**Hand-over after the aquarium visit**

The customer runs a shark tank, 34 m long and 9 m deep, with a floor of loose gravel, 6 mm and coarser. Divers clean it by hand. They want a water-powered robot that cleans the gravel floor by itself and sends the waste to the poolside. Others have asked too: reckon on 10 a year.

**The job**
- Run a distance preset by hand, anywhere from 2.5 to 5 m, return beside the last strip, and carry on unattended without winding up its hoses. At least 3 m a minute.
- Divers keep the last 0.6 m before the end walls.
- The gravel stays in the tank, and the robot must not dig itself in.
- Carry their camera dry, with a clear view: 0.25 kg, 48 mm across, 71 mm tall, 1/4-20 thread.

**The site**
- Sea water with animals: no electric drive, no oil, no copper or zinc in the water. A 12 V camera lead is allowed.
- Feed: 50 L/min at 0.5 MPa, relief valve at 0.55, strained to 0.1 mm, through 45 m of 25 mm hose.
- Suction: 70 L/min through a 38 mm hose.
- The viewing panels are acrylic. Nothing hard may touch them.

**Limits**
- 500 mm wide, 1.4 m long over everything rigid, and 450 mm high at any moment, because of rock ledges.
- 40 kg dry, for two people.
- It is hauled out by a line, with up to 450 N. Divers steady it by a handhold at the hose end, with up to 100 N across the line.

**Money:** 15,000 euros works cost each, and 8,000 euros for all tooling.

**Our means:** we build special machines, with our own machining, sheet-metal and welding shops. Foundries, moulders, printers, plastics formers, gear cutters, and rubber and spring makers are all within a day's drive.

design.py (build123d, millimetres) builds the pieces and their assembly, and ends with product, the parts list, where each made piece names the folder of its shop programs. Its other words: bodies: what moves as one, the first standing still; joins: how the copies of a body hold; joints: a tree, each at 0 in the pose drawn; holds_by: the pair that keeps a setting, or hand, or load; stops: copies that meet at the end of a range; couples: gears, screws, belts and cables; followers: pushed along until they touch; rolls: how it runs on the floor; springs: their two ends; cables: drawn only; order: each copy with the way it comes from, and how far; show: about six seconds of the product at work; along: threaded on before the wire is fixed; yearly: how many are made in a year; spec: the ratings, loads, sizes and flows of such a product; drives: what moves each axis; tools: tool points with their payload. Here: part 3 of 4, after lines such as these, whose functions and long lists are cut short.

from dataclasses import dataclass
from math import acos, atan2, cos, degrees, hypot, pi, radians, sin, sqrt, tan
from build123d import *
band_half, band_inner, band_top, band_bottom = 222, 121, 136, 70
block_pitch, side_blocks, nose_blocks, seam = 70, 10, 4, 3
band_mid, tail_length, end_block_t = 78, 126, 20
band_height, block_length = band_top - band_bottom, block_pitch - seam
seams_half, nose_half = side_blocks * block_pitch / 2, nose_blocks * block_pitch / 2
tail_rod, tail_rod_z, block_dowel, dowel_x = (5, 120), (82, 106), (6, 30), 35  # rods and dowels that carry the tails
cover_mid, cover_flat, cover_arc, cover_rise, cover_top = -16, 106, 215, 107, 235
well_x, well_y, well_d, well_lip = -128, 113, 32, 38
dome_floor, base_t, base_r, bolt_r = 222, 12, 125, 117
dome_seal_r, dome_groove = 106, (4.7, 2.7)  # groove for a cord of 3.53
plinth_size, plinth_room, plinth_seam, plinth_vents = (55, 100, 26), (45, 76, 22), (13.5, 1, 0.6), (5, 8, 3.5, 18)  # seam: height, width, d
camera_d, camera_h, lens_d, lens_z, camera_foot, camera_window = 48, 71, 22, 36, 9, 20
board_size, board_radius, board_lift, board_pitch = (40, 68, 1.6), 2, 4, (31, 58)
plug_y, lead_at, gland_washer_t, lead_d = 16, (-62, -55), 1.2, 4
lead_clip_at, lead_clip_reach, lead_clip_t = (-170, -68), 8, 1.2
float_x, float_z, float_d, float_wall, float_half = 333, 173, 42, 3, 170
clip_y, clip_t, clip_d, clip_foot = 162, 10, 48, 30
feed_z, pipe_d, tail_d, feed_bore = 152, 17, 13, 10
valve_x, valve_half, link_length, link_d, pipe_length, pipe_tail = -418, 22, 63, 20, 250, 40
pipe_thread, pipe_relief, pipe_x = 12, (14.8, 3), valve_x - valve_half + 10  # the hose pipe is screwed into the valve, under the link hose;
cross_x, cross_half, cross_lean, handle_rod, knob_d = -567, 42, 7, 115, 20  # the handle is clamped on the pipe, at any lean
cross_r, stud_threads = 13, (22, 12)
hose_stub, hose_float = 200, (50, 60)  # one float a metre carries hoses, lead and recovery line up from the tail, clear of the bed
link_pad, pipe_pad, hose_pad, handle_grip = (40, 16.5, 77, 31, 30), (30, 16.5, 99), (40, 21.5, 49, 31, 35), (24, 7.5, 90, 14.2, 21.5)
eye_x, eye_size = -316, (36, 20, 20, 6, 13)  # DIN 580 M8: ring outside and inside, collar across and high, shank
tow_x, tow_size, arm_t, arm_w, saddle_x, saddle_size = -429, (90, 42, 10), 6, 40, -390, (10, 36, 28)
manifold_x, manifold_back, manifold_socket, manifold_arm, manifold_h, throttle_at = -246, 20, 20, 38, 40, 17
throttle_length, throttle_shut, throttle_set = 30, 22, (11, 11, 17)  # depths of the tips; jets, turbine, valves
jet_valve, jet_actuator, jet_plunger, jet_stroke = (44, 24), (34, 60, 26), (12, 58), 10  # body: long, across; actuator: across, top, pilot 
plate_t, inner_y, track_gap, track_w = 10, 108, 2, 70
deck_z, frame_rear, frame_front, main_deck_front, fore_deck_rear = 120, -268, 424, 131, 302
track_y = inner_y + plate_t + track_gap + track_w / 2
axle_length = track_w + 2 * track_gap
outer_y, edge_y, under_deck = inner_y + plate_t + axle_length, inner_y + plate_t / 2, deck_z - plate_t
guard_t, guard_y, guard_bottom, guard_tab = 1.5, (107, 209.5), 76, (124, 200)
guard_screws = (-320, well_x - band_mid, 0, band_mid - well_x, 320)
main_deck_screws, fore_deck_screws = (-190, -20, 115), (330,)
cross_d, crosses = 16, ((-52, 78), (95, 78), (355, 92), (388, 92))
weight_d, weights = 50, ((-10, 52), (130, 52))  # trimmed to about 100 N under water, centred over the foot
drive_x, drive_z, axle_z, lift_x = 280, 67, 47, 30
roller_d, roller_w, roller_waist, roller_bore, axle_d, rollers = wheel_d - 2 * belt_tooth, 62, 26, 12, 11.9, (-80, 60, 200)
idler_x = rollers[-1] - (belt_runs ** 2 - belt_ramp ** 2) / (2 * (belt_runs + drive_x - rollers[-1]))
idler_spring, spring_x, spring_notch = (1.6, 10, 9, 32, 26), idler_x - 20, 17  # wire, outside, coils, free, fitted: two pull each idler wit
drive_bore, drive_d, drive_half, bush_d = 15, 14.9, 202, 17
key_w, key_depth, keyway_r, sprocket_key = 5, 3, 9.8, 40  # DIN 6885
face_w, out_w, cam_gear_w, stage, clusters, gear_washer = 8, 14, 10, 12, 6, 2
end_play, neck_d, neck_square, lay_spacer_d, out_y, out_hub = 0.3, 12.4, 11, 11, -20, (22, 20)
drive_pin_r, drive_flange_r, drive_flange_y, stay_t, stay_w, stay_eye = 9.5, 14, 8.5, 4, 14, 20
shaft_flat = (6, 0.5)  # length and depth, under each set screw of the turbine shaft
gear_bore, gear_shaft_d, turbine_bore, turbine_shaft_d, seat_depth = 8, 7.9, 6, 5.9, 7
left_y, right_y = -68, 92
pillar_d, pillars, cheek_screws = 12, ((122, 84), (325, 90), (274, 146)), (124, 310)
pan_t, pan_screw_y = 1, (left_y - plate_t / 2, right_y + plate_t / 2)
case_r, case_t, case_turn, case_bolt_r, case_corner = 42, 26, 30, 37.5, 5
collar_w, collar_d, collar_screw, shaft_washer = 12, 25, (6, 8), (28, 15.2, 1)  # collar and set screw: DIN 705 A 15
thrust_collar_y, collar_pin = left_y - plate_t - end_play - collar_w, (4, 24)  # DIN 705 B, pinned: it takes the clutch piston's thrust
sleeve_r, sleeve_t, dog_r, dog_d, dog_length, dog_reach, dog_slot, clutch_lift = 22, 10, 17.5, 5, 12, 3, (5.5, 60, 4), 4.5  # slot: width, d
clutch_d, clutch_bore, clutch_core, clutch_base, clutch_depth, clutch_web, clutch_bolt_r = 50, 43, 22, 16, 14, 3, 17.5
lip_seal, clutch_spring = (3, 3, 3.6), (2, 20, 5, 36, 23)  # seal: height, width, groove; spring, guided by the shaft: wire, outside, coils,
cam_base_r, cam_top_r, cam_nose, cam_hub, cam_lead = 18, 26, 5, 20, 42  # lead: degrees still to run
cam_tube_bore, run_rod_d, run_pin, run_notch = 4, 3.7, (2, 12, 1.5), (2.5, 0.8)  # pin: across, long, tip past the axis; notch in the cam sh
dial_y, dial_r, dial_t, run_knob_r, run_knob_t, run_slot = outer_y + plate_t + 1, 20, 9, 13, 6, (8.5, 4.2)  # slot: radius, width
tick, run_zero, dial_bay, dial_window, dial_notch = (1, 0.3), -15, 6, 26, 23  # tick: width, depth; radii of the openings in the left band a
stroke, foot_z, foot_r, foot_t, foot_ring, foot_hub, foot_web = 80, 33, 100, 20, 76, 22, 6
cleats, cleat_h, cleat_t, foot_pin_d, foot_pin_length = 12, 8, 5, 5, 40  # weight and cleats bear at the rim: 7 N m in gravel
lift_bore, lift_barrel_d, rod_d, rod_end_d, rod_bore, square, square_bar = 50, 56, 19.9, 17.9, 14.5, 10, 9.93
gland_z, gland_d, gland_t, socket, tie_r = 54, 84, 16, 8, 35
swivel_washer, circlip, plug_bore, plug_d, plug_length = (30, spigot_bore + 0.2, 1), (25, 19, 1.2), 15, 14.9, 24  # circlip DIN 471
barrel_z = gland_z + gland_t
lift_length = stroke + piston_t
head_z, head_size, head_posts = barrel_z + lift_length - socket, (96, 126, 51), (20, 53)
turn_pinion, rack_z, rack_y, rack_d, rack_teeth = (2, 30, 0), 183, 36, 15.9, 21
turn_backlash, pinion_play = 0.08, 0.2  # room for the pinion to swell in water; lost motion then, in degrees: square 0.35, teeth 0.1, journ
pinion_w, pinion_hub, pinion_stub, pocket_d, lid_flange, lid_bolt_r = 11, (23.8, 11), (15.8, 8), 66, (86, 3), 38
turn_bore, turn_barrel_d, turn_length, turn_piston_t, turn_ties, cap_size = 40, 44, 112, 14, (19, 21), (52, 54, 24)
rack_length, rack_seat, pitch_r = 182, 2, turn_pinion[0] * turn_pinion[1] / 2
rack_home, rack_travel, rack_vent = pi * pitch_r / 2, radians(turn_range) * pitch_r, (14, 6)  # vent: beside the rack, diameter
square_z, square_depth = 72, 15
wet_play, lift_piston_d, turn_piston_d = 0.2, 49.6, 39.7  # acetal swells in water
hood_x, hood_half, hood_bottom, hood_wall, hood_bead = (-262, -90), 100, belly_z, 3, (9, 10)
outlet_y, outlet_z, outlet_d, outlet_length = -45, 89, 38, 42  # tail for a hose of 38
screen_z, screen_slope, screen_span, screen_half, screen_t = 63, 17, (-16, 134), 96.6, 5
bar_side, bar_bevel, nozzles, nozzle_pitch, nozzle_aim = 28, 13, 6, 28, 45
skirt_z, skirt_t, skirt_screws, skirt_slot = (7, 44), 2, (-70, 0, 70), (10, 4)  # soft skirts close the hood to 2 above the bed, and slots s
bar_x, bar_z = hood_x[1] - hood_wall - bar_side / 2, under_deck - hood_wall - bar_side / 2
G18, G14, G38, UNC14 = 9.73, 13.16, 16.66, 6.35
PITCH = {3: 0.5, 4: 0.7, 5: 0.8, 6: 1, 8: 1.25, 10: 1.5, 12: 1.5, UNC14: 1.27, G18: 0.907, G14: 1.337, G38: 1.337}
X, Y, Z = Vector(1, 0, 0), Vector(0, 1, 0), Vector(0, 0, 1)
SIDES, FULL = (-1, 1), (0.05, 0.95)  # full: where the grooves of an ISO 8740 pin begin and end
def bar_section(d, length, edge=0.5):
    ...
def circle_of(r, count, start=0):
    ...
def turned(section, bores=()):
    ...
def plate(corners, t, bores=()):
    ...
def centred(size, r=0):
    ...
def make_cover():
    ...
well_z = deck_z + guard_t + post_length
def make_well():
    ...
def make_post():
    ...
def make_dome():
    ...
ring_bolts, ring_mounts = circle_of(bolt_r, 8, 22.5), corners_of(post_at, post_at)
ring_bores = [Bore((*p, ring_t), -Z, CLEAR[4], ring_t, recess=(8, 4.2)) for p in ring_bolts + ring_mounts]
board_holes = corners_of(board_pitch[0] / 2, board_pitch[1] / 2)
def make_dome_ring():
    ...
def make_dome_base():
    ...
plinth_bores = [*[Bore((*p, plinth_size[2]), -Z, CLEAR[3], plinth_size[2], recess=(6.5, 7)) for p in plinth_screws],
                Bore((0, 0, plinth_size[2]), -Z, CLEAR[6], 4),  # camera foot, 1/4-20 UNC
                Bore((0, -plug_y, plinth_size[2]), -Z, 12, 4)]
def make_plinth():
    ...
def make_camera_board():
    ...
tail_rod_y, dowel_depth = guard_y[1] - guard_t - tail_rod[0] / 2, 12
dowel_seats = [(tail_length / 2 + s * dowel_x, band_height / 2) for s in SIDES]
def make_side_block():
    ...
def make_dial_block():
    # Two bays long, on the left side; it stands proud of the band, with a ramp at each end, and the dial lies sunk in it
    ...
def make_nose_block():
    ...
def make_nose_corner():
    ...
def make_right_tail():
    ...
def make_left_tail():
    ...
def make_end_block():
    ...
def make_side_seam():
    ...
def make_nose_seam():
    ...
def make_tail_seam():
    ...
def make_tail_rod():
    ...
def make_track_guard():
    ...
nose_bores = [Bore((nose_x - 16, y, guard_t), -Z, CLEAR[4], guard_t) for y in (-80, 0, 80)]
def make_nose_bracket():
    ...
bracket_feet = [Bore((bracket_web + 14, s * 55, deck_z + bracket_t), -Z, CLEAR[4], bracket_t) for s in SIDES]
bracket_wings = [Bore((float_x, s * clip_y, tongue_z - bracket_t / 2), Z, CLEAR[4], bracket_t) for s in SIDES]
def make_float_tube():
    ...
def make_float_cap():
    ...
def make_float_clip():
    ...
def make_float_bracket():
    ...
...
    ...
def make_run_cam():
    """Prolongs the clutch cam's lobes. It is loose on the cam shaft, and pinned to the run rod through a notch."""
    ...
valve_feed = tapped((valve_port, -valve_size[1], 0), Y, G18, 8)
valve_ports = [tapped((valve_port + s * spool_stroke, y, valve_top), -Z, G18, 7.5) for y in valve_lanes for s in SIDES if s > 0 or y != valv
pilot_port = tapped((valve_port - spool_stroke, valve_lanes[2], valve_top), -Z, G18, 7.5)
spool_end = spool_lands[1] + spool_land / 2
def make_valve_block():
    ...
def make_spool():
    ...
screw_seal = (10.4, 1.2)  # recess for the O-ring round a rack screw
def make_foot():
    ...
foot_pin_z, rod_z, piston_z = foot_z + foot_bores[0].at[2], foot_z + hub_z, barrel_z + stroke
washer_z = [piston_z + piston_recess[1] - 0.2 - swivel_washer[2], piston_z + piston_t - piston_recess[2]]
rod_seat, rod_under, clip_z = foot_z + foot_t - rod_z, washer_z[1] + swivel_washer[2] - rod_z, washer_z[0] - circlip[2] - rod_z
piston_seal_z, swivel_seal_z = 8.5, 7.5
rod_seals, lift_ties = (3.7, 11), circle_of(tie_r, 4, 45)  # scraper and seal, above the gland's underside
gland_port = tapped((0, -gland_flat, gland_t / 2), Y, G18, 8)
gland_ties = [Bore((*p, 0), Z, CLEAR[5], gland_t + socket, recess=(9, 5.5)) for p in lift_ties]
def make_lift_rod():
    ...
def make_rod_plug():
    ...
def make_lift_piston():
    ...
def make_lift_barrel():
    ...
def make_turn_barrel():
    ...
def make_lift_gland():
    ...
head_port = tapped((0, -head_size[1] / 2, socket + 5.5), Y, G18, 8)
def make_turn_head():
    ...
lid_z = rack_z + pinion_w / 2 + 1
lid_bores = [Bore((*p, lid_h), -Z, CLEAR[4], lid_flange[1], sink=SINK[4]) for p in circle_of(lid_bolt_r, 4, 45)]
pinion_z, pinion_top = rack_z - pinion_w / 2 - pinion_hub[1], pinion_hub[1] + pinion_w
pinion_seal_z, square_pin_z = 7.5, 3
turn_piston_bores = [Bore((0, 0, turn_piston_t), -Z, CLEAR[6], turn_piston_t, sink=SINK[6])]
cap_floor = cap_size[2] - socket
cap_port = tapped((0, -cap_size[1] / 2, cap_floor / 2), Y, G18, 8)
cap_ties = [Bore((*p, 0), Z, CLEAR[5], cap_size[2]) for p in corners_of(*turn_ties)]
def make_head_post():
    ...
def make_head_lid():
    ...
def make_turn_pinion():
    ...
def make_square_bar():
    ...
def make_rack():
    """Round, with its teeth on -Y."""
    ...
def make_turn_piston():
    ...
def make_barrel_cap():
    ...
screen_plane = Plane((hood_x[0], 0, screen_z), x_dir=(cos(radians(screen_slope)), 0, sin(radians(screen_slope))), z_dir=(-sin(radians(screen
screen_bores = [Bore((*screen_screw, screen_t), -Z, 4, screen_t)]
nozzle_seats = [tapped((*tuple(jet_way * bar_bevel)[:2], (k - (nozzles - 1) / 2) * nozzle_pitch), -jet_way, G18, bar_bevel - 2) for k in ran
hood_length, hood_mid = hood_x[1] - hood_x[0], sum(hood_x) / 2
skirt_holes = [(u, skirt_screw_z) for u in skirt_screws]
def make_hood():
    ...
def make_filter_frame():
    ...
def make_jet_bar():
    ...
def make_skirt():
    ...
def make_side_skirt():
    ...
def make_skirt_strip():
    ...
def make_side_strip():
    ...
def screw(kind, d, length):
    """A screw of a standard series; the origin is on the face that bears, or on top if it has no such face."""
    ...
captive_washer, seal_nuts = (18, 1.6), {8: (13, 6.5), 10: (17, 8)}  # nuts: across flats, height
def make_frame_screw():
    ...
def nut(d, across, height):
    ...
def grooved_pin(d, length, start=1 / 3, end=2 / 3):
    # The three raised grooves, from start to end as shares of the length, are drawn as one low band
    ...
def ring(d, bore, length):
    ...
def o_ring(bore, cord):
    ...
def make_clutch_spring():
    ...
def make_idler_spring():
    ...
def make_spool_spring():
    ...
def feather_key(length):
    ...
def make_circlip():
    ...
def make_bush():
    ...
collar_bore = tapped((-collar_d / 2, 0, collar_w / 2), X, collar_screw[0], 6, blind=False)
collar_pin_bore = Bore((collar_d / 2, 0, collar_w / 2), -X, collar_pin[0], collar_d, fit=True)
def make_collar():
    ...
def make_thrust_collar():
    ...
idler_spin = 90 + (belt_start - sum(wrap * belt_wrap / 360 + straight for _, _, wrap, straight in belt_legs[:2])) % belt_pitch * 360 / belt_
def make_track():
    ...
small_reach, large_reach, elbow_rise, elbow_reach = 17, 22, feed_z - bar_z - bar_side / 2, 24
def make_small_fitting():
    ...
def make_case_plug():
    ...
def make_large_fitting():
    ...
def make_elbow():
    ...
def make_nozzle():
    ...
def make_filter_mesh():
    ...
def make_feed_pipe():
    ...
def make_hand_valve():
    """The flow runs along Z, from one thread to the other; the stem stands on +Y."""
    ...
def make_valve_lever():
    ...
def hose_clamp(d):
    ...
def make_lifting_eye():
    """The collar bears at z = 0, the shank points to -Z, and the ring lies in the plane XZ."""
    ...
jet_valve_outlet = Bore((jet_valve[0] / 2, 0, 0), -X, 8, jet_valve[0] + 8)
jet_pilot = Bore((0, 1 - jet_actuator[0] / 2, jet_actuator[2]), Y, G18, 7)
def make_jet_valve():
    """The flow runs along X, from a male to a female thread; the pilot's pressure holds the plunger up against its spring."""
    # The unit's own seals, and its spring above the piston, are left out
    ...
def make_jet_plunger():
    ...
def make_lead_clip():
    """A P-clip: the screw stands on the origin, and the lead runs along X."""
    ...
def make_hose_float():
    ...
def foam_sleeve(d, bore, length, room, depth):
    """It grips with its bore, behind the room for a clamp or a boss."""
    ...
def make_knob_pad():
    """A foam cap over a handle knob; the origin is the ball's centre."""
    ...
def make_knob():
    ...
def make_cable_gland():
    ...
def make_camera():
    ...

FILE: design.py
def make_lens():
    return turned([(0, 0), (lens_d / 2 + 1, 0), (lens_d / 2 + 1, 1), (lens_d / 2, 1), (lens_d / 2, 6.5, 0.8), (lens_d / 2 - 3, 6.5), (lens_d / 2 - 3, 5), (0, 5.8)])


def make_lead_plug():
    return plate(centred((8, 12)), 5)


def make_camera_plug():
    return plate(centred((10, 4.5)), 8)


# ---------------------------------------------------------------- places
def upright(y):
    """A plate drawn in x and z, between y and y + plate_t."""
    return Pos(0, y + plate_t, 0) * Rot(90, 0, 0)


def on_axis(at, y, spin=0):
    """A piece whose Z runs along +Y."""
    return Pos(at[0], y, at[1]) * Rot(-90, 0, 0) * Rot(0, 0, spin)


def facing(at, way):
    return Plane(at, z_dir=way).location


def seats(place, bores, lift=0):
    """Where screws or fittings bear at these holes of a placed piece."""
    return [place * facing(Vector(b.at) + b.way * ((b.recess[1] if b.recess else 0) - lift), -b.way) for b in bores]


def outward(place):
    return tuple((place * Pos(0, 0, 1)).position - place.position)


band_places = [Pos(band_mid, 0, band_bottom) * Rot(0, 0, a) for a in (180, 0)]  # right, left
guard_places = [p * Pos(0, 0, deck_z - band_bottom) for p in band_places]
band_end = seams_half + seam / 2
block_bays = [range(side_blocks), [*range(dial_bay), *range(dial_bay + 2, side_blocks)]]
seam_bays = [range(side_blocks + 1), [*range(dial_bay + 1), *range(dial_bay + 2, side_blocks + 1)]]
tail_place, nose_place = (p * Pos(band_end, 0, 0) for p in band_places)
deck_place, dome_place = Pos(0, 0, deck_z), Pos(0, 0, dome_floor)
inner_places, outer_places = ([upright(-y - plate_t), upright(y)] for y in (inner_y, outer_y))
left_cheek_place, right_cheek_place = upright(left_y - plate_t), upright(right_y)
case_place = Pos(turbine_at[0], turbine_y, turbine_at[1]) * Rot(90, 0, 0) * Rot(0, 0, -case_turn)
valve_place = Pos(valve_front, left_y, cam_at[1]) * Rot(0, 0, 180)
spool_places = [facing((cam_at[0] - cam_base_r, y, cam_at[1]), -X) for y in spool_y]
collar_places = [on_axis(drive_at, y, drive_spin) for y in (end_play - inner_y, shaft_washer[2] + clutch_spring[4])]
thrust_collar_place = on_axis(drive_at, thrust_collar_y, drive_spin)
sleeve_place, clutch_place, clutch_piston_place = (on_axis(drive_at, y, drive_spin) for y in (out_y - sleeve_t, left_y, clutch_piston_y))
cluster_places = [on_axis(*place) for place in zip(cluster_axes, cluster_y, cluster_spins)]
cam_places = [on_axis(cam_at, y, spin) for y, spin in zip(cam_y, cam_spins)]
run_cam_place = on_axis(cam_at, -end_play, run_cam_spin) * Rot(180, 0, 0)
run_rod_place, dial_place, run_knob_place = on_axis(cam_at, run_rod_y, run_rod_spin), on_axis(cam_at, dial_y, dial_spin), on_axis(cam_at, run_knob_y, run_knob_spin)
run_pin_places = [seats(run_rod_place, [b], -run_rod_d / 2 - past)[0] for b, past in zip(run_rod_bores, (run_pin[2], run_pin[1] / 2))]
cam_shaft_place, rotor_place, pinion_place = on_axis(cam_at, shaft_y, cam_spin), on_axis(turbine_at, turbine_shaft_y, turbine_spin), on_axis(turbine_at, 0, turbine_spin)
cam_pin_places = seats(cam_shaft_place, cam_shaft_bores, -(cam_hub + gear_shaft_d) / 2)
head_place, gland_place, rod_place, lift_piston_place, lid_place = (Pos(lift_x, 0, z) for z in (head_z, gland_z, rod_z, piston_z, lid_z))
rack_x = lift_x + rack_home
barrel_x = head_size[0] / 2 - socket
barrel_places = [facing((lift_x + s * barrel_x, rack_y, rack_z), s * X) for s in SIDES]
cap_places = [Plane((lift_x + s * (barrel_x + turn_length + cap_floor), rack_y, rack_z), x_dir=s * Z, z_dir=-s * X).location for s in SIDES]
piston_places = [facing((rack_x + s * (rack_length / 2 - rack_seat), rack_y, rack_z), s * X) for s in SIDES]
rack_reach = rack_length / 2 - rack_seat + turn_piston_t
manifold_place, bar_place = Pos(manifold_x, 0, deck_z + arm_t), Pos(bar_x, 0, bar_z) * Rot(90, 0, 0)
screen_place = screen_plane.location * Pos(0, 0, -screen_t / 2)
skirt_places = [Plane((x, 0, 0), x_dir=s * Y, z_dir=s * X).location for x, s in zip(hood_x, SIDES)]
side_skirt_places = [Plane((hood_mid, s * hood_half, 0), x_dir=-s * X, z_dir=s * Y).location for s in SIDES]
board_z, camera_z = dome_floor + board_lift, dome_floor + plinth_size[2]
hose_x, link_x = pipe_x - pipe_length - 1, valve_x - valve_half - 1
jet_valve_place = Pos(manifold_x + manifold_arm + jet_valve[0] / 2, 0, feed_z)
handle_place = Pos(cross_x, 0, feed_z) * Rot(-cross_lean, 0, 0)
handle_ends = [handle_place * facing((0, s * (pipe_d / 2 + handle_rod), 0), s * Y) for s in SIDES]
spring_places = [seats(p, [jack_bore])[0] for p in inner_places + outer_places]
lead_y, lead_z = lead_clip_at[1] + lead_clip_reach, deck_z + lead_clip_t + lead_d / 2
control_ports = [*seats(manifold_place, manifold_outlets[2:]), *seats(valve_place, [valve_feed, *valve_ports]), *seats(gland_place, [gland_port]), *seats(head_place, [head_port]), *[p for cap in cap_places for p in seats(cap, [cap_port])],
                 *seats(clutch_place, [clutch_port]), *seats(valve_place, [pilot_port]), *seats(jet_valve_place, [jet_pilot])]
power_ports = [*seats(jet_valve_place, [jet_valve_outlet]), *seats(manifold_place, manifold_outlets[1:2]), *seats(case_place, [case_inlet])]


def on_feed(x):
    """A piece of the feed line, from x toward the hose."""
    return Plane((x, 0, feed_z), x_dir=-Y, z_dir=-X).location


def copies(piece, places):
    return [place * piece for place in places]


if __name__ == "__main__":
    button_m4, frame_screw, sunk_m5 = screw("ISO7380", 4, 10), make_frame_screw(), screw("ISO10642", 5, 20)
    cap_m4x16, cap_m4x25 = screw("ISO4762", 4, 16), screw("ISO4762", 4, 25)
    assembly = Compound(children=[
        Pos(cover_mid, 0, band_top) * make_cover(),  # Cover-1
        *copies(make_well(), [Pos(well_x, s * well_y, well_z) for s in SIDES]),  # Well
        *copies(cap_m4x16, [Pos(well_x, s * well_y, well_z + 4) for s in SIDES]),  # Well screw
        *copies(make_post(), [*[Pos(*p, deck_z) for p in ring_mounts], *[Pos(well_x, s * well_y, deck_z + guard_t) for s in SIDES]]),  # Post
        *copies(screw("ROD", 4, 30), [Pos(well_x, s * well_y, deck_z + 12) for s in SIDES]),  # Post stud
        *copies(screw("ISO4762", 4, 20), [facing((*p, under_deck), -Z) for p in ring_mounts]),  # Post screw
        dome_place * make_dome(),  # Dome-1
        dome_place * make_dome_ring(),  # Dome ring-1
        dome_place * make_dome_base(),  # Dome base-1
        dome_place * Pos(0, 0, 3.53 / 2 - dome_groove[1]) * o_ring(209, 3.53),  # Dome seal-1
        *copies(cap_m4x16, seats(dome_place, ring_bores[:8])),  # Ring screw
        *copies(cap_m4x25, seats(dome_place, ring_bores[8:])),  # Dome screw
        dome_place * make_plinth(),  # Plinth-1
        *copies(screw("ISO4762", 3, 25), seats(dome_place, plinth_bores[:2])),  # Plinth screw
        Pos(0, 0, camera_z) * make_camera(),  # Camera-1
        facing((0, 6 - camera_d / 2, camera_z + lens_z), -Y) * make_lens(),  # Lens-1
        facing((0, 0, dome_floor + plinth_room[2]), -Z) * screw("ISO7380", UNC14, 9.5),  # Camera screw-1
        Pos(0, 0, board_z) * make_camera_board(),  # Camera board-1
        *copies(ring(6, 3.2, board_lift), [Pos(*p, dome_floor) for p in board_holes]),  # Board spacer
        *copies(screw("ISO7045", 3, 12), [Pos(*p, board_z + board_size[2]) for p in board_holes]),  # Board screw
        Pos(4 - board_size[0] / 2, -plug_y, board_z + board_size[2]) * make_lead_plug(),  # Lead plug-1
        Pos(0, plug_y, board_z + board_size[2]) * make_camera_plug(),  # Camera plug-1
        facing((*lead_at, dome_floor - base_t), -Z) * ring(16, 12, gland_washer_t),  # Gland washer-1
        facing((*lead_at, dome_floor - base_t - gland_washer_t), -Z) * make_cable_gland(),  # Cable gland-1
        Pos(*lead_clip_at, deck_z) * make_lead_clip(),  # Lead clip-1
        Pos(*lead_clip_at, deck_z + 2 * lead_clip_t) * button_m4,  # Clip screw-1

        *copies(make_track_guard(), guard_places),  # Track guard
        *copies(screw("ISO7380", 4, 20), [Pos(band_mid + x, s * edge_y, deck_z + guard_t) for s in SIDES for x in guard_screws if band_mid + x != well_x]),  # Guard screw
        *copies(make_side_block(), [p * Pos(k * block_pitch + seam - band_end, 0, 0) * Plane.YZ.location for p, bays in zip(band_places, block_bays) for k in bays]),  # Side block
        band_places[1] * Pos(dial_bay * block_pitch + seam - band_end, 0, 0) * Plane.YZ.location * make_dial_block(),  # Dial block-1
        *copies(make_side_seam(), [p * Pos(k * block_pitch - band_end, 0, 0) * Plane.YZ.location for p, bays in zip(band_places, seam_bays) for k in bays]),  # Side seam
        *copies(make_nose_corner(), [nose_place * Pos(0, s * (nose_half + seam / 2), 0) * Rot(0, 0, 45 * (s - 1)) for s in SIDES]),  # Nose corner

        *copies(make_nose_block(), [nose_place * Pos(0, (k + 1) * block_pitch - nose_half - seam / 2, 0) * Rot(90, 0, 0) for k in range(nose_blocks)]),  # Nose block
        *copies(make_nose_seam(), [nose_place * Pos(0, k * block_pitch - nose_half + seam / 2, 0) * Rot(90, 0, 0) for k in range(nose_blocks + 1)]),  # Nose seam
        tail_place * Pos(0, nose_half + seam / 2, 0) * make_right_tail(),  # Right tail-1
        tail_place * Pos(0, -nose_half - seam / 2, 0) * make_left_tail(),  # Left tail-1
        *copies(make_tail_seam(), [tail_place * Pos(0, seam / 2 - s * nose_half, 0) * Rot(90, 0, 0) for s in SIDES]),  # Tail seam
        *copies(make_end_block(), [Pos(band_mid - band_end - tail_length / 2, s * (nose_half - seam / 2), band_bottom + band_height / 2) * Rot(90 * s, 0, 0) for s in SIDES]),  # End block
        *copies(make_tail_rod(), [facing((band_mid - band_end, s * tail_rod_y, z), X) for s in SIDES for z in tail_rod_z]),  # Tail rod
        *copies(turned(bar_section(*block_dowel)), [facing((band_mid - band_end - x, s * (nose_half - seam / 2 - dowel_depth), band_bottom + z), s * Y) for s in SIDES for x, z in dowel_seats]),  # Block dowel
        deck_place * make_nose_bracket(),  # Nose bracket-1
        *copies(button_m4, seats(deck_place, nose_bores)),  # Nose screw

        on_axis((float_x, float_z), 0) * make_float_tube(),  # Float tube-1
        *copies(make_float_cap(), [facing((float_x, s * float_half, float_z), s * Y) for s in SIDES]),  # Float cap
        *copies(make_float_clip(), [Pos(float_x, s * clip_y + clip_t / 2, float_z) * Rot(90, 0, 0) for s in SIDES]),  # Float clip
        Pos(0, 0, 0) * make_float_bracket(),  # Float bracket-1
        *copies(ring(9, 4.3, 0.8), seats(Pos(0, 0, 0), bracket_wings + bracket_feet)),  # Float washer
        *copies(screw("ISO7380", 4, 12), seats(Pos(0, 0, 0), bracket_wings + bracket_feet, 0.8)),  # Float screw

        deck_place * make_tow_arm(),  # Tow arm-1
        Pos(tow_x, 0, deck_z + arm_t) * make_tow_block(),  # Tow block-1
        Pos(saddle_x - saddle_size[0] / 2, 0, feed_z - saddle_axis) * Plane.YZ.location * make_pipe_saddle(),  # Pipe saddle-1
        *copies(cap_m4x25, [facing((*p, deck_z), -Z) for p in saddle_bolts]),  # Saddle screw
        facing((*tow_bolt, deck_z), -Z) * cap_m4x16,  # Tow screw-1
        Plane((eye_x, 0, deck_z), x_dir=X, z_dir=-Z).location * make_lifting_eye(),  # Lifting eye-1
        Pos(eye_x, 0, deck_z + arm_t) * nut(8, 13, 6.8),  # Eye nut-1
        manifold_place * make_manifold(),  # Manifold-1
        *copies(screw("ISO4762", 4, 55), seats(manifold_place, manifold_mounts)),  # Manifold screw
        *copies(screw("ISO4026", 10, throttle_length), [seats(manifold_place, [b], throttle_length - tip)[0] for b, tip in zip(manifold_throttles, throttle_set)]),  # Throttle screw
        *copies(nut(10, *seal_nuts[10]), seats(manifold_place, manifold_throttles)),  # Throttle nut
        jet_valve_place * make_jet_valve(),  # Jet valve-1
        jet_valve_place * Pos(0, 0, jet_stroke / 2) * make_jet_plunger(),  # Jet plunger-1
        on_feed(manifold_x - manifold_back + 10) * make_feed_pipe(),  # Feed pipe-1
        Pos(valve_x, 0, feed_z) * Plane.YZ.location * make_hand_valve(),  # Hand valve-1
        Pos(valve_x, 0, feed_z) * make_valve_lever(),  # Valve lever-1
        on_feed(link_x) * ring(link_d, pipe_d, link_length),  # Link hose-1
        *copies(hose_clamp(link_d), [on_feed(link_x - k) for k in (5, link_length - 12)]),  # Link clamp
        on_feed(tow_x - tow_size[0] / 2 - 2) * foam_sleeve(*link_pad),  # Link pad-1
        on_feed(pipe_x) * make_hose_pipe(),  # Hose pipe-1
        handle_place * Rot(-90, 0, 0) * make_handle_cross(),  # Handle cross-1
        *copies(screw("ROD", 8, handle_rod), handle_ends),  # Handle rod
        *copies(make_knob(), [p * Pos(0, 0, -1.5) for p in handle_ends]),  # Handle knob
        *copies(foam_sleeve(*handle_grip), [p * Pos(0, 0, 21 - pipe_d / 2 - handle_rod) for p in handle_ends]),  # Handle grip
        *copies(make_knob_pad(), [p * Pos(0, 0, -1.5) for p in handle_ends]),  # Handle pad
        on_feed(cross_x - cross_r - 1) * ring(*pipe_pad),  # Pipe pad-1
        on_feed(hose_x) * ring(20, tail_d, hose_stub),  # Feed hose-1
        on_feed(hose_x - hose_stub + hose_float[1] + 6) * make_hose_float(),  # Hose float-1
        on_feed(hose_x) * ring(22, 20, 56),  # Hose sleeve-1
        *copies(hose_clamp(22), [on_feed(hose_x - k) for k in (8, 27)]),  # Feed clamp
        on_feed(hose_x) * foam_sleeve(*hose_pad),  # Hose pad-1

        *copies(make_inner_plate(), inner_places),  # Inner plate
        *copies(make_outer_plate(), outer_places),  # Outer plate
        deck_place * make_main_deck(),  # Main deck-1
        deck_place * make_fore_deck(),  # Fore deck-1
        *copies(screw("ISO10642", 4, 20), [Pos(x, s * edge_y, deck_z) for x in main_deck_screws + fore_deck_screws for s in SIDES]),  # Deck screw
        *copies(screw("ISO4762", 5, 20), [Pos(x, y, deck_z) for x in cheek_screws for y in pan_screw_y]),  # Cheek screw
        *copies(make_cross_member(), [on_axis(p, -inner_y, -90) for p in crosses]),  # Cross member
        *copies(frame_screw, [facing((x, s * (inner_y + plate_t), z), s * Y) for s in SIDES for x, z in crosses]),  # Cross screw
        *copies(make_axle(), [on_axis(p, s * track_y - axle_length / 2) for s in SIDES for p in axles]),  # Axle
        *copies(frame_screw, [facing((x, s * y, z), way * s * Y) for y, way in ((inner_y, -1), (outer_y + plate_t, 1)) for s in SIDES for x, z in track_ties]),  # Axle screw
        *copies(make_trim_weight(), [on_axis(p, s * track_y - axle_length / 2) for s in SIDES for p in weights]),  # Trim weight
        *copies(make_roller(), [on_axis((x, axle_z), s * track_y) for s in SIDES for x in rollers]),  # Roller
        *copies(make_idler_axle(), [on_axis((idler_x, axle_z), s * track_y) for s in SIDES]),  # Idler axle
        *copies(make_idler_spring(), spring_places),  # Idler spring
        *copies(ring(10, 5.3, 1), [p * Pos(0, 0, idler_spring[4]) for p in spring_places]),  # Jack washer
        *copies(screw("ISO4762", 5, 50), [p * Pos(0, 0, idler_spring[4] + 1) for p in spring_places]),  # Jack screw
        *copies(make_idler(), [on_axis((idler_x, axle_z), s * track_y, idler_spin) for s in SIDES]),  # Idler
        *copies(make_sprocket(), [on_axis(drive_at, s * track_y, drive_spin) for s in SIDES]),  # Sprocket
        *copies(make_track(), [Pos(0, s * track_y, 0) * Rot(90, 0, 0) for s in SIDES]),  # Track
        on_axis(drive_at, 0, drive_spin) * make_drive_shaft(),  # Drive shaft-1
        *copies(make_bush(), [facing((drive_x, s * outer_y, drive_z), -s * Y) for s in SIDES]),  # Bush
        *copies(ring(*shaft_washer), [*[facing((drive_x, s * (inner_y + plate_t), drive_z), s * Y) for s in SIDES], on_axis(drive_at, out_y + out_hub[1])]),  # Shaft washer
        *copies(feather_key(sprocket_key), [on_axis(drive_at, s * track_y, drive_spin) * Pos(drive_d / 2 - key_depth, 0, 0) for s in SIDES]),  # Sprocket key

        left_cheek_place * make_turbine_cheek(),  # Turbine cheek-1
        right_cheek_place * make_plain_cheek(),  # Plain cheek-1
        *copies(make_pillar(), [on_axis(p, left_y) for p in pillars]),  # Pillar
        *copies(sunk_m5, [facing((x, y, z), s * Y) for y, s in zip(pan_y, SIDES) for x, z in pillars]),  # Pillar screw
        Pos(0, 0, 0) * make_gear_pan(),  # Gear pan-1
        *copies(button_m4, seats(Pos(0, 0, 0), pan_bores)),  # Pan screw
        case_place * make_turbine_case(),  # Turbine case-1
        *copies(screw("ISO10642", 4, 35), seats(case_place, case_screw_bores)),  # Case screw
        seats(case_place, [case_plug])[0] * make_case_plug(),  # Case plug-1
        rotor_place * make_turbine_rotor(),  # Turbine rotor-1
        rotor_place * make_turbine_shaft(),  # Turbine shaft-1
        pinion_place * make_turbine_pinion(),  # Turbine pinion-1
        seats(rotor_place, rotor_bores[1:], 0.95 - shaft_flat[1])[0] * screw("ISO4026", 3, 6),  # Rotor screw-1
        seats(pinion_place, turbine_pinion_bores, 0.95 - shaft_flat[1])[0] * screw("ISO4026", 3, 5),  # Pinion screw-1
        *copies(make_cluster_pinion(), cluster_places[:-1]),  # Cluster pinion
        cluster_places[-1] * make_cam_pinion(),  # Cam pinion-1
        *copies(make_cluster_wheel(), cluster_places),  # Cluster wheel
        on_axis(cam_at, gear_end + end_play / 2) * ring(15, gear_bore, gear_washer),  # Gear washer-1
        on_axis(lay_at, 0, lay_spin) * make_output_pinion(),  # Output pinion-1
        *copies(grooved_pin(3, 12, 0.05, 0.45), [on_axis(lay_at, drive_flange_y, lay_spin) * Pos(*p) for p in circle_of(drive_pin_r, 2)]),  # Drive pin
        on_axis(lay_at, shaft_y) * make_lay_pin(),  # Lay pin-1
        Pos(lay_at[0], stay_y + stay_t, lay_at[1]) * Rot(90, 0, 0) * make_lay_stay(),  # Lay stay-1
        on_axis(lay_at, left_y + end_play) * make_lay_spacer(),  # Lay spacer-1
        on_axis(drive_at, out_y, drive_spin) * make_output_wheel(),  # Output wheel-1
        sleeve_place * make_clutch_sleeve(),  # Clutch sleeve-1
        *copies(grooved_pin(dog_d, dog_length, 0.05, 0.5), [sleeve_place * Pos(*b.at[:2], sleeve_t + dog_reach - dog_length) for b in sleeve_bores[:-1]]),  # Dog pin
        seats(sleeve_place, sleeve_bores[-1:], -sleeve_r - 20)[0] * grooved_pin(dog_d, 40),  # Sleeve pin-1
        on_axis(drive_at, shaft_washer[2]) * make_clutch_spring(),  # Clutch spring-1
        clutch_place * make_clutch_cylinder(),  # Clutch cylinder-1
        *copies(screw("ISO10642", 4, 20), seats(left_cheek_place, clutch_screw_bores)),  # Clutch screw
        clutch_piston_place * make_clutch_piston(),  # Clutch piston-1
        clutch_piston_place * Pos(0, 0, clutch_seal_z - lip_seal[1] / 2) * ring(clutch_bore + 0.2, clutch_bore - 2 * lip_seal[0], lip_seal[1]),  # Outer lip seal-1
        clutch_piston_place * Pos(0, 0, clutch_seal_z - lip_seal[1] / 2) * ring(clutch_core + 2 * lip_seal[0], clutch_core - 0.2, lip_seal[1]),  # Inner lip seal-1
        *copies(make_collar(), collar_places),  # Collar
        *copies(screw("ISO4026", *collar_screw), [seats(p, [collar_bore], collar_screw[1] - (collar_d - drive_d) / 2)[0] for p in collar_places]),  # Collar screw
        thrust_collar_place * make_thrust_collar(),  # Thrust collar-1
        seats(thrust_collar_place, [collar_pin_bore], -(collar_d + collar_pin[1]) / 2)[0] * grooved_pin(*collar_pin),  # Collar pin-1
        cam_shaft_place * make_cam_shaft(),  # Cam shaft-1
        on_axis(cam_at, cam_wheel_y, cam_spin) * make_cam_wheel(),  # Cam wheel-1
        *copies(grooved_pin(3, (cam_hub - cam_tube_bore) / 2, *FULL), [cam_pin_places[3] * Pos(0, 0, z) for z in ((cam_hub + cam_tube_bore) / 2, 0)]),  # Shear pin
        cam_places[0] * make_valve_cam(),  # Valve cam-1
        cam_places[1] * make_turn_cam(),  # Turn cam-1
        cam_places[2] * make_clutch_cam(),  # Clutch cam-1
        *copies(grooved_pin(3, cam_hub, *FULL), cam_pin_places[:3]),  # Cam pin
        run_cam_place * make_run_cam(),  # Run cam-1
        run_rod_place * make_run_rod(),  # Run rod-1
        *copies(grooved_pin(*run_pin[:2], *FULL), run_pin_places),  # Run pin
        dial_place * make_dial(),  # Dial-1
        seats(dial_place, dial_bores[2:], cam_shaft_flats[1][2] + 10 - dial_screw_r)[0] * screw("ISO4026", 4, 10),  # Dial screw-1
        run_knob_place * make_run_knob(),  # Run knob-1
        seats(dial_place, dial_bores[:1], run_knob_t)[0] * ring(9, 4.3, 0.8),  # Run washer-1
        seats(dial_place, dial_bores[:1], run_knob_t + 0.8)[0] * screw("ISO7380", 4, 14),  # Run screw-1
        valve_place * make_valve_block(),  # Valve block-1
        *copies(sunk_m5, seats(left_cheek_place, valve_screw_bores)),  # Valve screw
        *copies(make_spool(), spool_places),  # Spool
        *copies(make_spool_spring(), [p * Pos(0, 0, spool_end) for p in spool_places]),  # Spool spring
        *copies(make_small_fitting(), control_ports),  # Control fitting
        *copies(make_large_fitting(), power_ports),  # Power fitting

        head_place * make_turn_head(),  # Turn head-1
        *copies(make_head_post(), [Pos(*p, deck_z) for p in lift_posts]),  # Head post
        *copies(screw("ISO4762", 6, 60), [facing((*p, under_deck), -Z) for p in lift_posts]),  # Head screw
        lid_place * make_head_lid(),  # Head lid-1
        *copies(screw("ISO10642", 4, 12), seats(lid_place, lid_bores)),  # Lid screw
        Pos(lift_x, 0, lid_z - 1) * ring(30, pinion_stub[0] + pinion_play + wet_play, 1),  # Thrust washer-1
        Pos(lift_x, 0, pinion_z) * make_turn_pinion(),  # Turn pinion-1
        Pos(lift_x, 0, pinion_z + pinion_seal_z) * o_ring(20, 2),  # Pinion seal-1
        Pos(lift_x, 0, square_z) * make_square_bar(),  # Square bar-1
        facing((lift_x - 10, 0, pinion_z + square_pin_z), X) * grooved_pin(3, 20),  # Bar pin-1
        Pos(rack_x, rack_y, rack_z) * Rot(0, 90, 0) * make_rack(),  # Rack-1
        *copies(make_turn_piston(), piston_places),  # Turn piston
        *copies(o_ring(35.5, 2.5), [p * Pos(0, 0, turn_piston_t / 2) for p in piston_places]),  # Turn piston seal
        *copies(o_ring(7, 1.5), [p * Pos(0, 0, rack_seat + screw_seal[1] / 2) for p in piston_places]),  # Rack seal
        *copies(screw("ISO10642", 6, 20), [seats(p, turn_piston_bores)[0] for p in piston_places]),  # Rack screw
        *copies(make_turn_barrel(), barrel_places),  # Turn barrel
        *copies(o_ring(turn_barrel_d, 2), [p * Pos(0, 0, turn_length - socket / 2) for p in barrel_places]),  # Turn barrel seal
        *copies(make_barrel_cap(), cap_places),  # Barrel cap
        *copies(screw("ROD", 5, 135), [p for cap in cap_places for p in seats(cap, cap_ties, 5.5)]),  # Turn tie
        *copies(nut(5, 8, 4.7), [p for cap in cap_places for p in seats(cap, cap_ties)]),  # Tie nut
        facing((rack_x - rack_travel - rack_reach - 110, rack_y, rack_z), -X) * screw("ISO4017", 8, 110),  # Angle screw-1
        facing((rack_x + rack_reach + 25, rack_y, rack_z), X) * screw("ISO4026", 8, 25),  # Home screw-1
        *copies(nut(8, *seal_nuts[8]), [p * Pos(0, 0, -seal_nuts[8][1]) for p in cap_places]),  # Stop nut
        Pos(lift_x, 0, barrel_z) * make_lift_barrel(),  # Lift barrel-1
        *copies(o_ring(lift_barrel_d, 2), [Pos(lift_x, 0, barrel_z + z) for z in (socket / 2, lift_length - socket / 2)]),  # Lift barrel seal
        gland_place * make_lift_gland(),  # Lift gland-1
        gland_place * Pos(0, 0, rod_seals[0] - 1.6) * ring(24, rod_d, 3.2),  # Scraper-1
        gland_place * Pos(0, 0, rod_seals[1]) * o_ring(19.5, 2.5),  # Rod seal-1
        *copies(screw("ISO4762", 5, 110), seats(gland_place, gland_ties)),  # Lift tie
        rod_place * make_lift_rod(),  # Lift rod-1
        lift_piston_place * make_lift_piston(),  # Lift piston-1
        lift_piston_place * Pos(0, 0, piston_seal_z) * o_ring(45.5, 2.5),  # Lift piston seal-1
        lift_piston_place * Pos(0, 0, swivel_seal_z) * o_ring(20.5, 2),  # Spigot seal-1
        *copies(ring(*swivel_washer), [Pos(lift_x, 0, z) for z in washer_z]),  # Swivel washer
        rod_place * Pos(0, 0, clip_z) * make_circlip(),  # Circlip-1
        rod_place * make_rod_plug(),  # Rod plug-1
        Pos(lift_x, 0, foot_z) * make_foot(),  # Foot-1
        facing((lift_x - foot_pin_length / 2, 0, foot_pin_z), X) * grooved_pin(foot_pin_d, foot_pin_length, *FULL),  # Foot pin-1

        Pos(0, 0, 0) * make_hood(),  # Hood-1
        *copies(screw("TAPPING", 4.2, 19), [Pos(*p, deck_z) for p in hood_screws]),  # Hood screw
        bar_place * make_jet_bar(),  # Jet bar-1
        *copies(screw("ISO7380", 10, 16), [facing((bar_x, s * hood_half, bar_z), s * Y) for s in SIDES]),  # Bar screw
        *copies(make_nozzle(), seats(bar_place, nozzle_seats)),  # Nozzle
        Pos(bar_x, 0, bar_z + bar_side / 2) * make_elbow(),  # Jet elbow-1
        screen_place * make_filter_frame(),  # Filter frame-1
        screen_place * make_filter_mesh(),  # Filter mesh-1
        *copies(screw("TAPPING", 3.5, 13), [*[p * Pos(*at, 2 * skirt_t) for p in skirt_places + side_skirt_places for at in skirt_holes], *seats(screen_place, screen_bores)]),  # Skirt screw
        *copies(make_skirt(), skirt_places),  # Skirt
        *copies(make_skirt_strip(), [p * Pos(0, 0, skirt_t) for p in skirt_places]),  # Skirt strip
        *copies(make_side_skirt(), side_skirt_places),  # Side skirt
        *copies(make_side_strip(), [p * Pos(0, 0, skirt_t) for p in side_skirt_places]),  # Side strip
        facing((frame_rear - 6, outlet_y, outlet_z), -X) * ring(outlet_d + 7, outlet_d, 70),  # Waste hose-1
        Plane((frame_rear - 16, outlet_y, outlet_z), x_dir=Z, z_dir=-X).location * hose_clamp(outlet_d + 7),  # Waste clamp-1
    ])


# ---------------------------------------------------------------- product
def made(material, finish, *names):
    return {name: {"folder": name.lower().replace(" ", "_"), "material": material, "finish": finish} for name in names}


def standard(size, *names):
    return {name: {"bought": size, "material": STEEL, "finish": "stainless steel"} for name in names}


def seal(size, *names):
    return {name: {"bought": "ORING " + size, "material": "rubber NBR"} for name in names}


def bought(what, material, finish, grams, *threads):
    return {"bought": what, "material": material, "finish": finish, "grams": grams, **({"threads": list(threads)} if threads else {})}


def thread(d, start, end, male=True):
    return {"male": male, "d": d, "pitch": PITCH[d], "from": start, "to": end}


def stub(d, length):
    return thread(d, [0, 0, 0], [0, 0, -length])


def n(name, first, last=None):
    """The names of a run of copies."""
    return [f"{name}-{k}" for k in range(first, (last or first) + 1)]


def put(names, way=None, travel=150):
    step = {"put": [names] if isinstance(names, str) else names}
    return {**step, "from": list(way), "travel": travel} if way else step


def aside(group, *steps):
    return {"group": group, "steps": list(steps)}


def copies_in(steps):
    return [copy for step in steps for copy in step.get("put") or copies_in(step["steps"]) if not copy.startswith("@")]


def hinge(name, at, y=0, on="frame"):
    return {"name": name, "type": "hinge", "on": on, "moves": name, "at": [at[0], y, at[1]], "axis": [0, 1, 0]}


def slide(name, at, axis, travel):
    return {"name": name, "type": "slide", "on": "frame", "moves": name, "at": list(at), "axis": list(axis), "range": [0, travel]}


def mesh(follows, drive, follower, driver, gears):
    return {"follows": follows, "drive": drive, "ratio": -gears[1][1] / gears[0][1], "between": [follower, driver]}


def spring(copy, place, sizes, start, end):
    return {"copy": copy, "from": [start, list(place.position)], "to": [end, list((place * Pos(0, 0, sizes[4])).position)]}


def lead(d, *points, finish="black rubber"):
    return {"d": d, "finish": finish, "through": [["frame", list(at), list(Vector(to).normalized())] for at, to in points]}


def past_float(y, d):
    """Points for a line that passes under the hose float, and goes on with the hose."""
    z = feed_z - sqrt(((hose_float[0] + d) / 2 + 0.2) ** 2 - y ** 2)
    return [((hose_x - hose_stub + x, y, z), -X) for x in (hose_float[1], -10)]


def tube(d, finish, start, way, end, reach):
    """A tube from one fitting to another, by points (place, direction)."""
    leave, enter = (p * Pos(0, 0, r) for p, r in zip((start, end), reach))
    return lead(d, (leave.position, outward(leave)), *way, (enter.position, -Vector(outward(enter))), finish=finish)


def mouth(port, reach):
    return list((port * Pos(0, 0, reach - 2)).position)


def water(start, end, bore, **valve):
    return {"of": "water", "bar": 3, "in": start, "out": end, "bore": bore, **valve}


def control_tube(start, end, *way):
    return tube(6, "blue plastic", control_ports[start], way, control_ports[end], (small_reach, small_reach))


STEEL, ACETAL = "stainless steel 316", "acetal (POM)"
WHITE, BLACK, GREY, BAND, BLUE = "white plastic", "black plastic", "#4a5058 plastic", "#dfeae4 plastic", "#2f86dc plastic"
HAND_VALVE, CAMERA = "ball valve G3/8, female at both ends, 316", "colour video camera 5 V 1.5 W with lens"
JET_VALVE = "shut-off valve G1/4, bore 8, 10 bar, with a 25 mm pilot cylinder for water of 2 to 6 bar, shut by its spring"
side_names, tails, spool_names = ("right", "left"), ("Right tail-1", "Left tail-1"), ("lift spool", "turn spool", "clutch spool")
band_blocks = [n("Side block", 1, side_blocks), [*n("Side block", side_blocks + 1, side_blocks + dial_bay), "Dial block-1", *n("Side block", side_blocks + dial_bay + 1, 2 * side_blocks - 2)]]
band_seams = [n("Side seam", 1, side_blocks + 1), n("Side seam", side_blocks + 2, 2 * side_blocks + 1)]
cluster_pinions = [*n("Cluster pinion", 1, clusters - 1), "Cam pinion-1"]


def band_steps(k):
    """One side of the band is bonded onto its guard."""
    inward = -SIDES[k] * Y
    return aside(side_names[k] + " band", put(f"Track guard-{k + 1}"), put(n("Tail rod", 2 * k + 1, 2 * k + 2), -X), put(band_blocks[k], Z),
                 put(band_seams[k], Z), put(tails[k], -X), put(f"Nose corner-{k + 1}", X),
                 put(n("Block dowel", 2 * k + 1, 2 * k + 2), inward), put(f"Tail seam-{k + 1}", inward), put(f"End block-{k + 1}", inward))


def by_turns(seams, blocks):
    return [*[copy for pair in zip(seams, blocks) for copy in pair], seams[-1]]


def bonded(row):
    return [[a, b, "glue"] for a, b in zip(row, row[1:])]


def band_joins(k):
    ends = (f"Nose corner-{k + 1}", tails[k])
    on_guard = [ends[k], *by_turns(band_seams[k], band_blocks[k]), ends[1 - k]]
    return [*[[copy, f"Track guard-{k + 1}", "glue"] for copy in on_guard], *bonded(on_guard), *bonded([tails[k], f"Tail seam-{k + 1}", f"End block-{k + 1}"]),
            *[[rod, other, join] for rod in n("Tail rod", 2 * k + 1, 2 * k + 2) for other, join in ((f"Track guard-{k + 1}", "weld"), (tails[k], "glue"))],
            *[[dowel, block, "glue"] for dowel in n("Block dowel", 2 * k + 1, 2 * k + 2) for block in (tails[k], f"End block-{k + 1}")]]


def jack(k):
    return [f"Idler spring-{k}", f"Jack washer-{k}", f"Jack screw-{k}"]


def side_steps(k):
    """The inner plate with its axles, built aside."""
    out = SIDES[k] * Y
    return aside(side_names[k] + " side", put(f"Inner plate-{k + 1}"), put(n("Axle", 4 * k + 1, 4 * k + 4) + n("Trim weight", 2 * k + 1, 2 * k + 2), out),
                 put(n("Axle screw", 6 * k + 1, 6 * k + 6), -out),
                 put(f"Idler axle-{k + 1}", out), *[put(copy, -X) for copy in jack(k + 1)], *([put(n("Cross member", 1, 4), -out, 250), put(n("Cross screw", 5, 8), out)] if k else []))

def track_steps(k):
    out = SIDES[k] * Y
    return [put(f"Shaft washer-{k + 1}", out), put(f"Sprocket key-{k + 1}", Z), put([f"Sprocket-{k + 1}", f"Idler-{k + 1}", *n("Roller", 3 * k + 1, 3 * k + 3)], out), put(f"Track-{k + 1}", out),
            aside(side_names[k] + " outer", put(f"Outer plate-{k + 1}"), put(f"Bush-{k + 1}", -out)), put(f"@{side_names[k]} outer", out),
            put(n("Axle screw", 6 * k + 13, 6 * k + 18), out), *[put(copy, -X) for copy in jack(k + 3)]]


def barrel_steps(k):
    out, name = SIDES[k] * X, ("rear", "front")[k]
    return [aside(name + " piston", put(f"Turn piston-{k + 1}"), put(f"Turn piston seal-{k + 1}", out), put(f"Rack seal-{k + 1}", -out)), put(f"@{name} piston", out),
            put(f"Rack screw-{k + 1}", out), put(f"Turn barrel-{k + 1}", out), put(n("Turn tie", 4 * k + 1, 4 * k + 4), out),
            aside(name + " cap", put(f"Barrel cap-{k + 1}"), put(f"Turn barrel seal-{k + 1}", -out), put(f"Control fitting-{k + 10}", -Y)), put(f"@{name} cap", out),
            put(n("Tie nut", 4 * k + 1, 4 * k + 4), out)]


def stop_steps(k, screw_name):
    return [aside(screw_name.lower(), put(screw_name + "-1"), put(f"Stop nut-{k + 1}", -SIDES[k] * X)), put("@" + screw_name.lower(), SIDES[k] * X)]


def radial(place, bore):
    return outward(seats(place, [bore])[0])


cam_pin_way = radial(cam_shaft_place, cam_shaft_bores[0])
gearbox_steps = aside(
    "gearbox", put("Plain cheek-1"), put(n("Pillar", 1, 3), -Y), put(n("Pillar screw", 4, 6), Y),
    aside("cam shaft", put("Cam shaft-1"), put("Cam wheel-1", Y, 200), put("Shear pin-1", cam_pin_way), put("Shear pin-2", -Vector(cam_pin_way))),
    put("Lay pin-1", -Y, 200), put("@cam shaft", -Y, 320), put("Drive shaft-1", -Y, 320),
    *[aside(f"cluster {k}", put(name), put(f"Cluster wheel-{k}", -Y)) for k, name in enumerate(cluster_pinions, 1)], *[put(f"@cluster {k}", -Y, 200) for k in (6, 5, 4, 3)],
    put("Collar-2", -Y, 250), put("Collar screw-2", -Z), put("Gear washer-1", -Y), put("@cluster 2", -Y, 200),
    aside("output pinion", put("Output pinion-1"), put(n("Drive pin", 1, 2), Y)),
    aside("gear pair", put("@output pinion"), put("@cluster 1", Vector(cam_at[0] - lay_at[0], 0, cam_at[1] - lay_at[1]).normalized())), put("@gear pair", -Y, 300),
    put("Clutch spring-1", -Y, 250), put("Shaft washer-3", -Y, 250), put("Output wheel-1", -Y, 250),
    aside("sleeve", put("Clutch sleeve-1"), put(n("Dog pin", 1, 3), Y)), put("@sleeve", -Y, 220), put("Sleeve pin-1", -Z), put("Lay stay-1", -Y, 250), put("Lay spacer-1", -Y),
    aside("turbine shaft", put("Turbine shaft-1"), put("Turbine pinion-1", -Y), put("Pinion screw-1", radial(pinion_place, turbine_pinion_bores[0]))),
    {"put": ["@turbine shaft"], "path": [[0, -8, 0], [0, 0, 120]]},
    put("Run cam-1", -Y, 250), put("Run rod-1", Y, 250), put("Run pin-1", outward(run_pin_places[0]), 50),
    *[step for cam, k in (("Clutch cam-1", 3), ("Turn cam-1", 2), ("Valve cam-1", 1)) for step in (put(cam, -Y, 200), put(f"Cam pin-{k}", cam_pin_way, 50))],
    aside("clutch piston", put("Clutch piston-1"), put(["Outer lip seal-1", "Inner lip seal-1"], -Y)),
    aside("turbine cheek", put("Turbine cheek-1"), put("Clutch cylinder-1", Y), put(n("Clutch screw", 1, 3), -Y), put("Control fitting-12", Z), put("@clutch piston", Y)),
    put("@turbine cheek", -Y, 200), put(n("Pillar screw", 1, 3), -Y), put("Thrust collar-1", -Y), put("Collar pin-1", -Z), put("Collar-1", -Y), put("Collar screw-1", -Z),
    aside("valves", put("Valve block-1"), put(n("Spool spring", 1, 3), X), put(n("Spool", 1, 3), X), put("Control fitting-2", Y), put([*n("Control fitting", 3, 7), "Control fitting-13"], Z)), put("@valves", Z), put(n("Valve screw", 1, 2), -Y),
    put("Turbine rotor-1", -Y), put("Rotor screw-1", radial(rotor_place, rotor_bores[1])),
    aside("turbine case", put("Turbine case-1"), put("Power fitting-3", outward(power_ports[2])), put("Case plug-1", radial(case_place, case_plug))), put("@turbine case", -Y), put(n("Case screw", 1, 4), -Y),
    put("Gear pan-1", -Z), put(n("Pan screw", 1, 2), -pan_bores[0].way), put(n("Pan screw", 3, 4), -pan_bores[2].way))
lift_steps = aside(
    "lift", put("Turn head-1"), put("Rack-1", X, 250),
    aside("spindle", put("Turn pinion-1"), put("Square bar-1", -Z), put("Bar pin-1", X), put("Pinion seal-1", -Z)), put("@spindle", Z),
    put("Thrust washer-1", Z), put("Head lid-1", Z), put(n("Lid screw", 1, 4), Z), *barrel_steps(0), *barrel_steps(1), *stop_steps(1, "Home screw"), put("Lift barrel seal-2", -Z),
    aside("lift piston", put("Lift piston-1"), put("Lift piston seal-1", Z), put("Spigot seal-1", -Z)),
    aside("rod", put("Lift rod-1"), put("Rod plug-1", -Z), put("Swivel washer-2", -Z), put("@lift piston", -Z), put("Swivel washer-1", -Z), {"put": ["Circlip-1"], "in_place": "opened"}), put("@rod", -Z), put("Lift barrel-1", -Z),
    aside("gland", put("Lift gland-1"), put("Scraper-1", -Z), put("Rod seal-1", Z), put("Lift barrel seal-1", Z)), put("@gland", -Z), put(n("Lift tie", 1, 4), -Z), put("Control fitting-9", -Y))
hood_steps = aside(
    "hood", put("Hood-1"), aside("jet bar", put("Jet bar-1"), put(n("Nozzle", 1, 6), radial(bar_place, nozzle_seats[0]))), {"put": ["@jet bar"], "path": [[0, 0, -25], [-30, 0, 0], [0, 0, -80]]},
    put("Bar screw-1", -Y), put("Bar screw-2", Y), aside("filter", put("Filter frame-1"), put("Filter mesh-1", -screen_plane.z_dir)), put("@filter", -screen_plane.x_dir, 200), put("Skirt screw-13", screen_plane.z_dir),
    *[put(names, s * X) for k, s in enumerate(SIDES) for names in (f"Skirt-{k + 1}", f"Skirt strip-{k + 1}", n("Skirt screw", 3 * k + 1, 3 * k + 3))],
    *[put(names, s * Y) for k, s in enumerate(SIDES) for names in (f"Side skirt-{k + 1}", f"Side strip-{k + 1}", n("Skirt screw", 3 * k + 7, 3 * k + 9))])
deck_steps = aside(
    "deck", put("Main deck-1"), put(n("Post", 1, 4), Z), put(n("Post screw", 1, 4), -Z), hood_steps, put("@hood", -Z), put(n("Hood screw", 1, 4), Z), put("Jet elbow-1", Z),
    put(n("Head post", 1, 4), Z), lift_steps, put("@lift", Z, 200), put(n("Head screw", 1, 4), -Z), put("Control fitting-8", -Y), put("Lead clip-1", Z), put("Clip screw-1", Z))
dome_steps = aside(
    "dome", put("Dome base-1"), put("Gland washer-1", -Z), put("Cable gland-1", -Z), put(n("Board spacer", 1, 4), Z), aside("board", put("Camera board-1"), put(["Lead plug-1", "Camera plug-1"], Z)), put("@board", Z), put(n("Board screw", 1, 4), Z),
    aside("camera", put("Plinth-1"), put(["Camera-1", "Lens-1"], Z), put("Camera screw-1", -Z)), put("@camera", Z), put(n("Plinth screw", 1, 2), Z),
    put("Dome seal-1", Z), put("Dome-1", Z), put("Dome ring-1", Z), put(n("Ring screw", 1, 8), Z))
# The valves are screwed on at the bench. The manifold then comes in along the axis of the jets' tube, and takes the tube's end with it.
feed_steps = [
    aside("tow arm", put("Tow arm-1"), put("Lifting eye-1", -Z), put("Eye nut-1", Z), put("Tow block-1", Z), put("Tow screw-1", -Z)), put("@tow arm", Z),
    aside("manifold", put("Manifold-1"), put(n("Throttle screw", 1, 3), Z), put(n("Throttle nut", 1, 3), Z), put(["Jet valve-1", "Jet plunger-1"], X),
          put("Power fitting-1", X), put(["Power fitting-2", "Control fitting-14"], -Y), put("Control fitting-1", Y),
          put("Feed pipe-1", -X, 250), put("Pipe saddle-1", -X), put(["Hand valve-1", "Valve lever-1"], -X)),
    {"put": ["@manifold"], "path": [[0, 0, 0.5], [-20, 0, 0], [0, 0, 120]]}, put(n("Manifold screw", 1, 4), Z), put(n("Saddle screw", 1, 2), -Z)]
hose_steps = [
    put("Hose pipe-1", -X), put("Link hose-1", -X, 300), put(n("Link clamp", 1, 2), -X, 300), put("Link pad-1", -X, 300), put("Handle cross-1", -X, 200),
    *[put(f"Handle {part}-{k + 1}", outward(end)) for k, end in enumerate(handle_ends) for part in ("rod", "grip", "knob", "pad")],
    put("Pipe pad-1", -X), put("Feed hose-1", -X), put("Hose sleeve-1", -X, 250), put(n("Feed clamp", 1, 2), -X, 250), put("Hose pad-1", -X, 250), put("Hose float-1", -X),
    put("Waste hose-1", -X, 500), put("Waste clamp-1", -X, 500)]
order = [
    gearbox_steps, put("@gearbox"), side_steps(1), put("@left side", Y, 350), side_steps(0), put("@right side", -Y), put(n("Cross screw", 1, 4), -Y), *track_steps(0), *track_steps(1),
    put("Dial-1", Y), put("Dial screw-1", radial(dial_place, dial_bores[1])), put("Run knob-1", Y), put("Run pin-2", outward(run_pin_places[1])), put("Run washer-1", Y), put("Run screw-1", Y),
    put("Fore deck-1", Z), deck_steps, put("@deck", Z, 200), put(n("Deck screw", 1, 8), Z), put(n("Cheek screw", 1, 4), Z),
    put("Foot-1", -Z), {"put": ["Foot pin-1"], "path": [[62, 0, 0], [0, 0, -60]]}, *feed_steps, *stop_steps(0, "Angle screw"),
    band_steps(0), put("@right band", Z), band_steps(1), put("@left band", Z), put(n("Guard screw", 1, 8), Z), put(n("Post stud", 1, 2), Z), put(n("Post", 5, 6), Z),
    aside("nose", put("Nose bracket-1"), put(n("Nose block", 1, 4), X), put(n("Nose seam", 1, 5), X)), put("@nose", Z), put(n("Nose screw", 1, 3), Z),
    dome_steps, put("@dome", Z), put(n("Dome screw", 1, 4), Z), put("Cover-1", Z, 220), put(n("Well", 1, 2), Z), put(n("Well screw", 1, 2), Z),
    aside("float", put("Float tube-1"), put("Float cap-1", -Y), put("Float cap-2", Y), put("Float clip-1", -Y), put("Float clip-2", Y), put("Float bracket-1", -Z),
          put(n("Float washer", 1, 2), -Z), put(n("Float screw", 1, 2), -Z)),
    {"put": ["@float"], "path": [[0, 0, 0.3], [12, 0, 0], [0, 0, 150]]}, put(n("Float washer", 3, 4), Z), put(n("Float screw", 3, 4), Z), *hose_steps,
]

moving = {
    "foot": ["Lift rod-1", "Rod plug-1", "Circlip-1", *n("Swivel washer", 1, 2), "Foot-1", "Foot pin-1"],
    "lift piston": ["Lift piston-1", "Lift piston seal-1", "Spigot seal-1"],
    "output wheel": ["Output wheel-1", "Shaft washer-3"],
    "tracks": ["Drive shaft-1", "Clutch sleeve-1", "Sleeve pin-1", *n("Dog pin", 1, 3), "Clutch spring-1", *n("Sprocket", 1, 2), *n("Sprocket key", 1, 2), *n("Collar", 1, 2), *n("Collar screw", 1, 2), "Thrust collar-1", "Collar pin-1"],
    "clutch": ["Clutch piston-1", "Outer lip seal-1", "Inner lip seal-1"],
    "turbine": ["Turbine shaft-1", "Turbine rotor-1", "Turbine pinion-1", "Rotor screw-1", "Pinion screw-1"],
    **{f"cluster {k}": [name, f"Cluster wheel-{k}", *(["Output pinion-1", *n("Drive pin", 1, 2)] if k == 2 else [])] for k, name in enumerate(cluster_pinions, 1)},
    "cams": ["Cam shaft-1", "Cam wheel-1", *n("Shear pin", 1, 2), "Valve cam-1", "Turn cam-1", "Clutch cam-1", *n("Cam pin", 1, 3), "Dial-1", "Dial screw-1", "Run screw-1", "Run washer-1"],
    "run setting": ["Run cam-1", "Run rod-1", "Run knob-1", *n("Run pin", 1, 2)],
    **{name: n("Spool", k) for k, name in enumerate(spool_names, 1)},
    **{f"{side} tensioner": [f"Idler axle-{k}", *jack(k), *jack(k + 2)] for k, side in enumerate(side_names, 1)},
    **{f"{side} idler": n("Idler", k + 1) for k, side in enumerate(side_names)}, **{f"roller {k}": n("Roller", k) for k in range(1, 7)},
    "spindle": ["Turn pinion-1", "Pinion seal-1", "Square bar-1", "Bar pin-1"],
    "rack": ["Rack-1", *n("Turn piston", 1, 2), *n("Turn piston seal", 1, 2), *n("Rack seal", 1, 2), *n("Rack screw", 1, 2)],
    "lever": ["Valve lever-1"], "jet valve": ["Jet plunger-1"],
}

product = {
    "name": "Water-powered aquarium floor cleaner",
    "yearly": 10,
    "pieces": {
        **made("ASA", "#e9a562 paint", "Cover"), **made("acrylic", "clear", "Dome"), **made("PA12", "#3a3f46 plastic", "Hood"), **made(ACETAL, "#3a3f46 plastic", "Foot"),
        **made("foam", BAND, "Side block", "Dial block", "Nose block", "Nose corner", "Left tail", "Right tail", "End block"),
        **made("rubber CR", "black rubber", "Side seam", "Nose seam", "Tail seam"), **made("silicone", "dark grey rubber", "Skirt", "Side skirt"), **made("FR4", "green", "Camera board"),
        **made("PVC", BLUE, "Float tube", "Float cap"), **made("PVC", BLACK, "Float clip"), **made("PVC", "#a9abb0 plastic", "Plinth"),
        **made("PVC", GREY, "Inner plate", "Outer plate", "Main deck", "Fore deck", "Manifold", "Turn head", "Head lid", "Head post", "Jet bar", "Filter frame", "Valve block", "Clutch piston"),
        "Barrel cap": {"folder": "barrel_cap", "material": "PVC", "finish": GREY, "threads": [thread(8, [0, 0, 0], [0, 0, cap_floor], False)]},
        **made(ACETAL, BLACK, "Well", "Dome ring", "Pipe saddle", "Roller", "Idler", "Sprocket", "Turbine case", "Lift gland", "Clutch cylinder", "Run knob"),
        **made(ACETAL, "#6d6f78 plastic", "Dome base", "Turbine cheek", "Plain cheek", "Lay stay"),
        **made(ACETAL, WHITE, "Turbine rotor", "Turbine pinion", "Cluster pinion", "Cam pinion", "Cluster wheel", "Output pinion", "Lay spacer", "Output wheel", "Cam wheel", "Clutch cam", "Run cam", "Valve cam", "Turn cam",
               "Turn pinion", "Turn piston", "Lift piston"),
        **made(STEEL, "stainless steel", "Post", "Track guard", "Nose bracket", "Float bracket", "Tow arm", "Tow block", "Hose pipe", "Cross member", "Axle", "Trim weight", "Idler axle", "Drive shaft", "Pillar", "Gear pan",
               "Turbine shaft", "Lay pin", "Cam shaft", "Spool", "Square bar", "Rack", "Turn barrel", "Lift barrel", "Lift rod", "Skirt strip", "Handle cross", "Clutch sleeve", "Tail rod",
               "Rod plug", "Side strip", "Dial", "Run rod"),
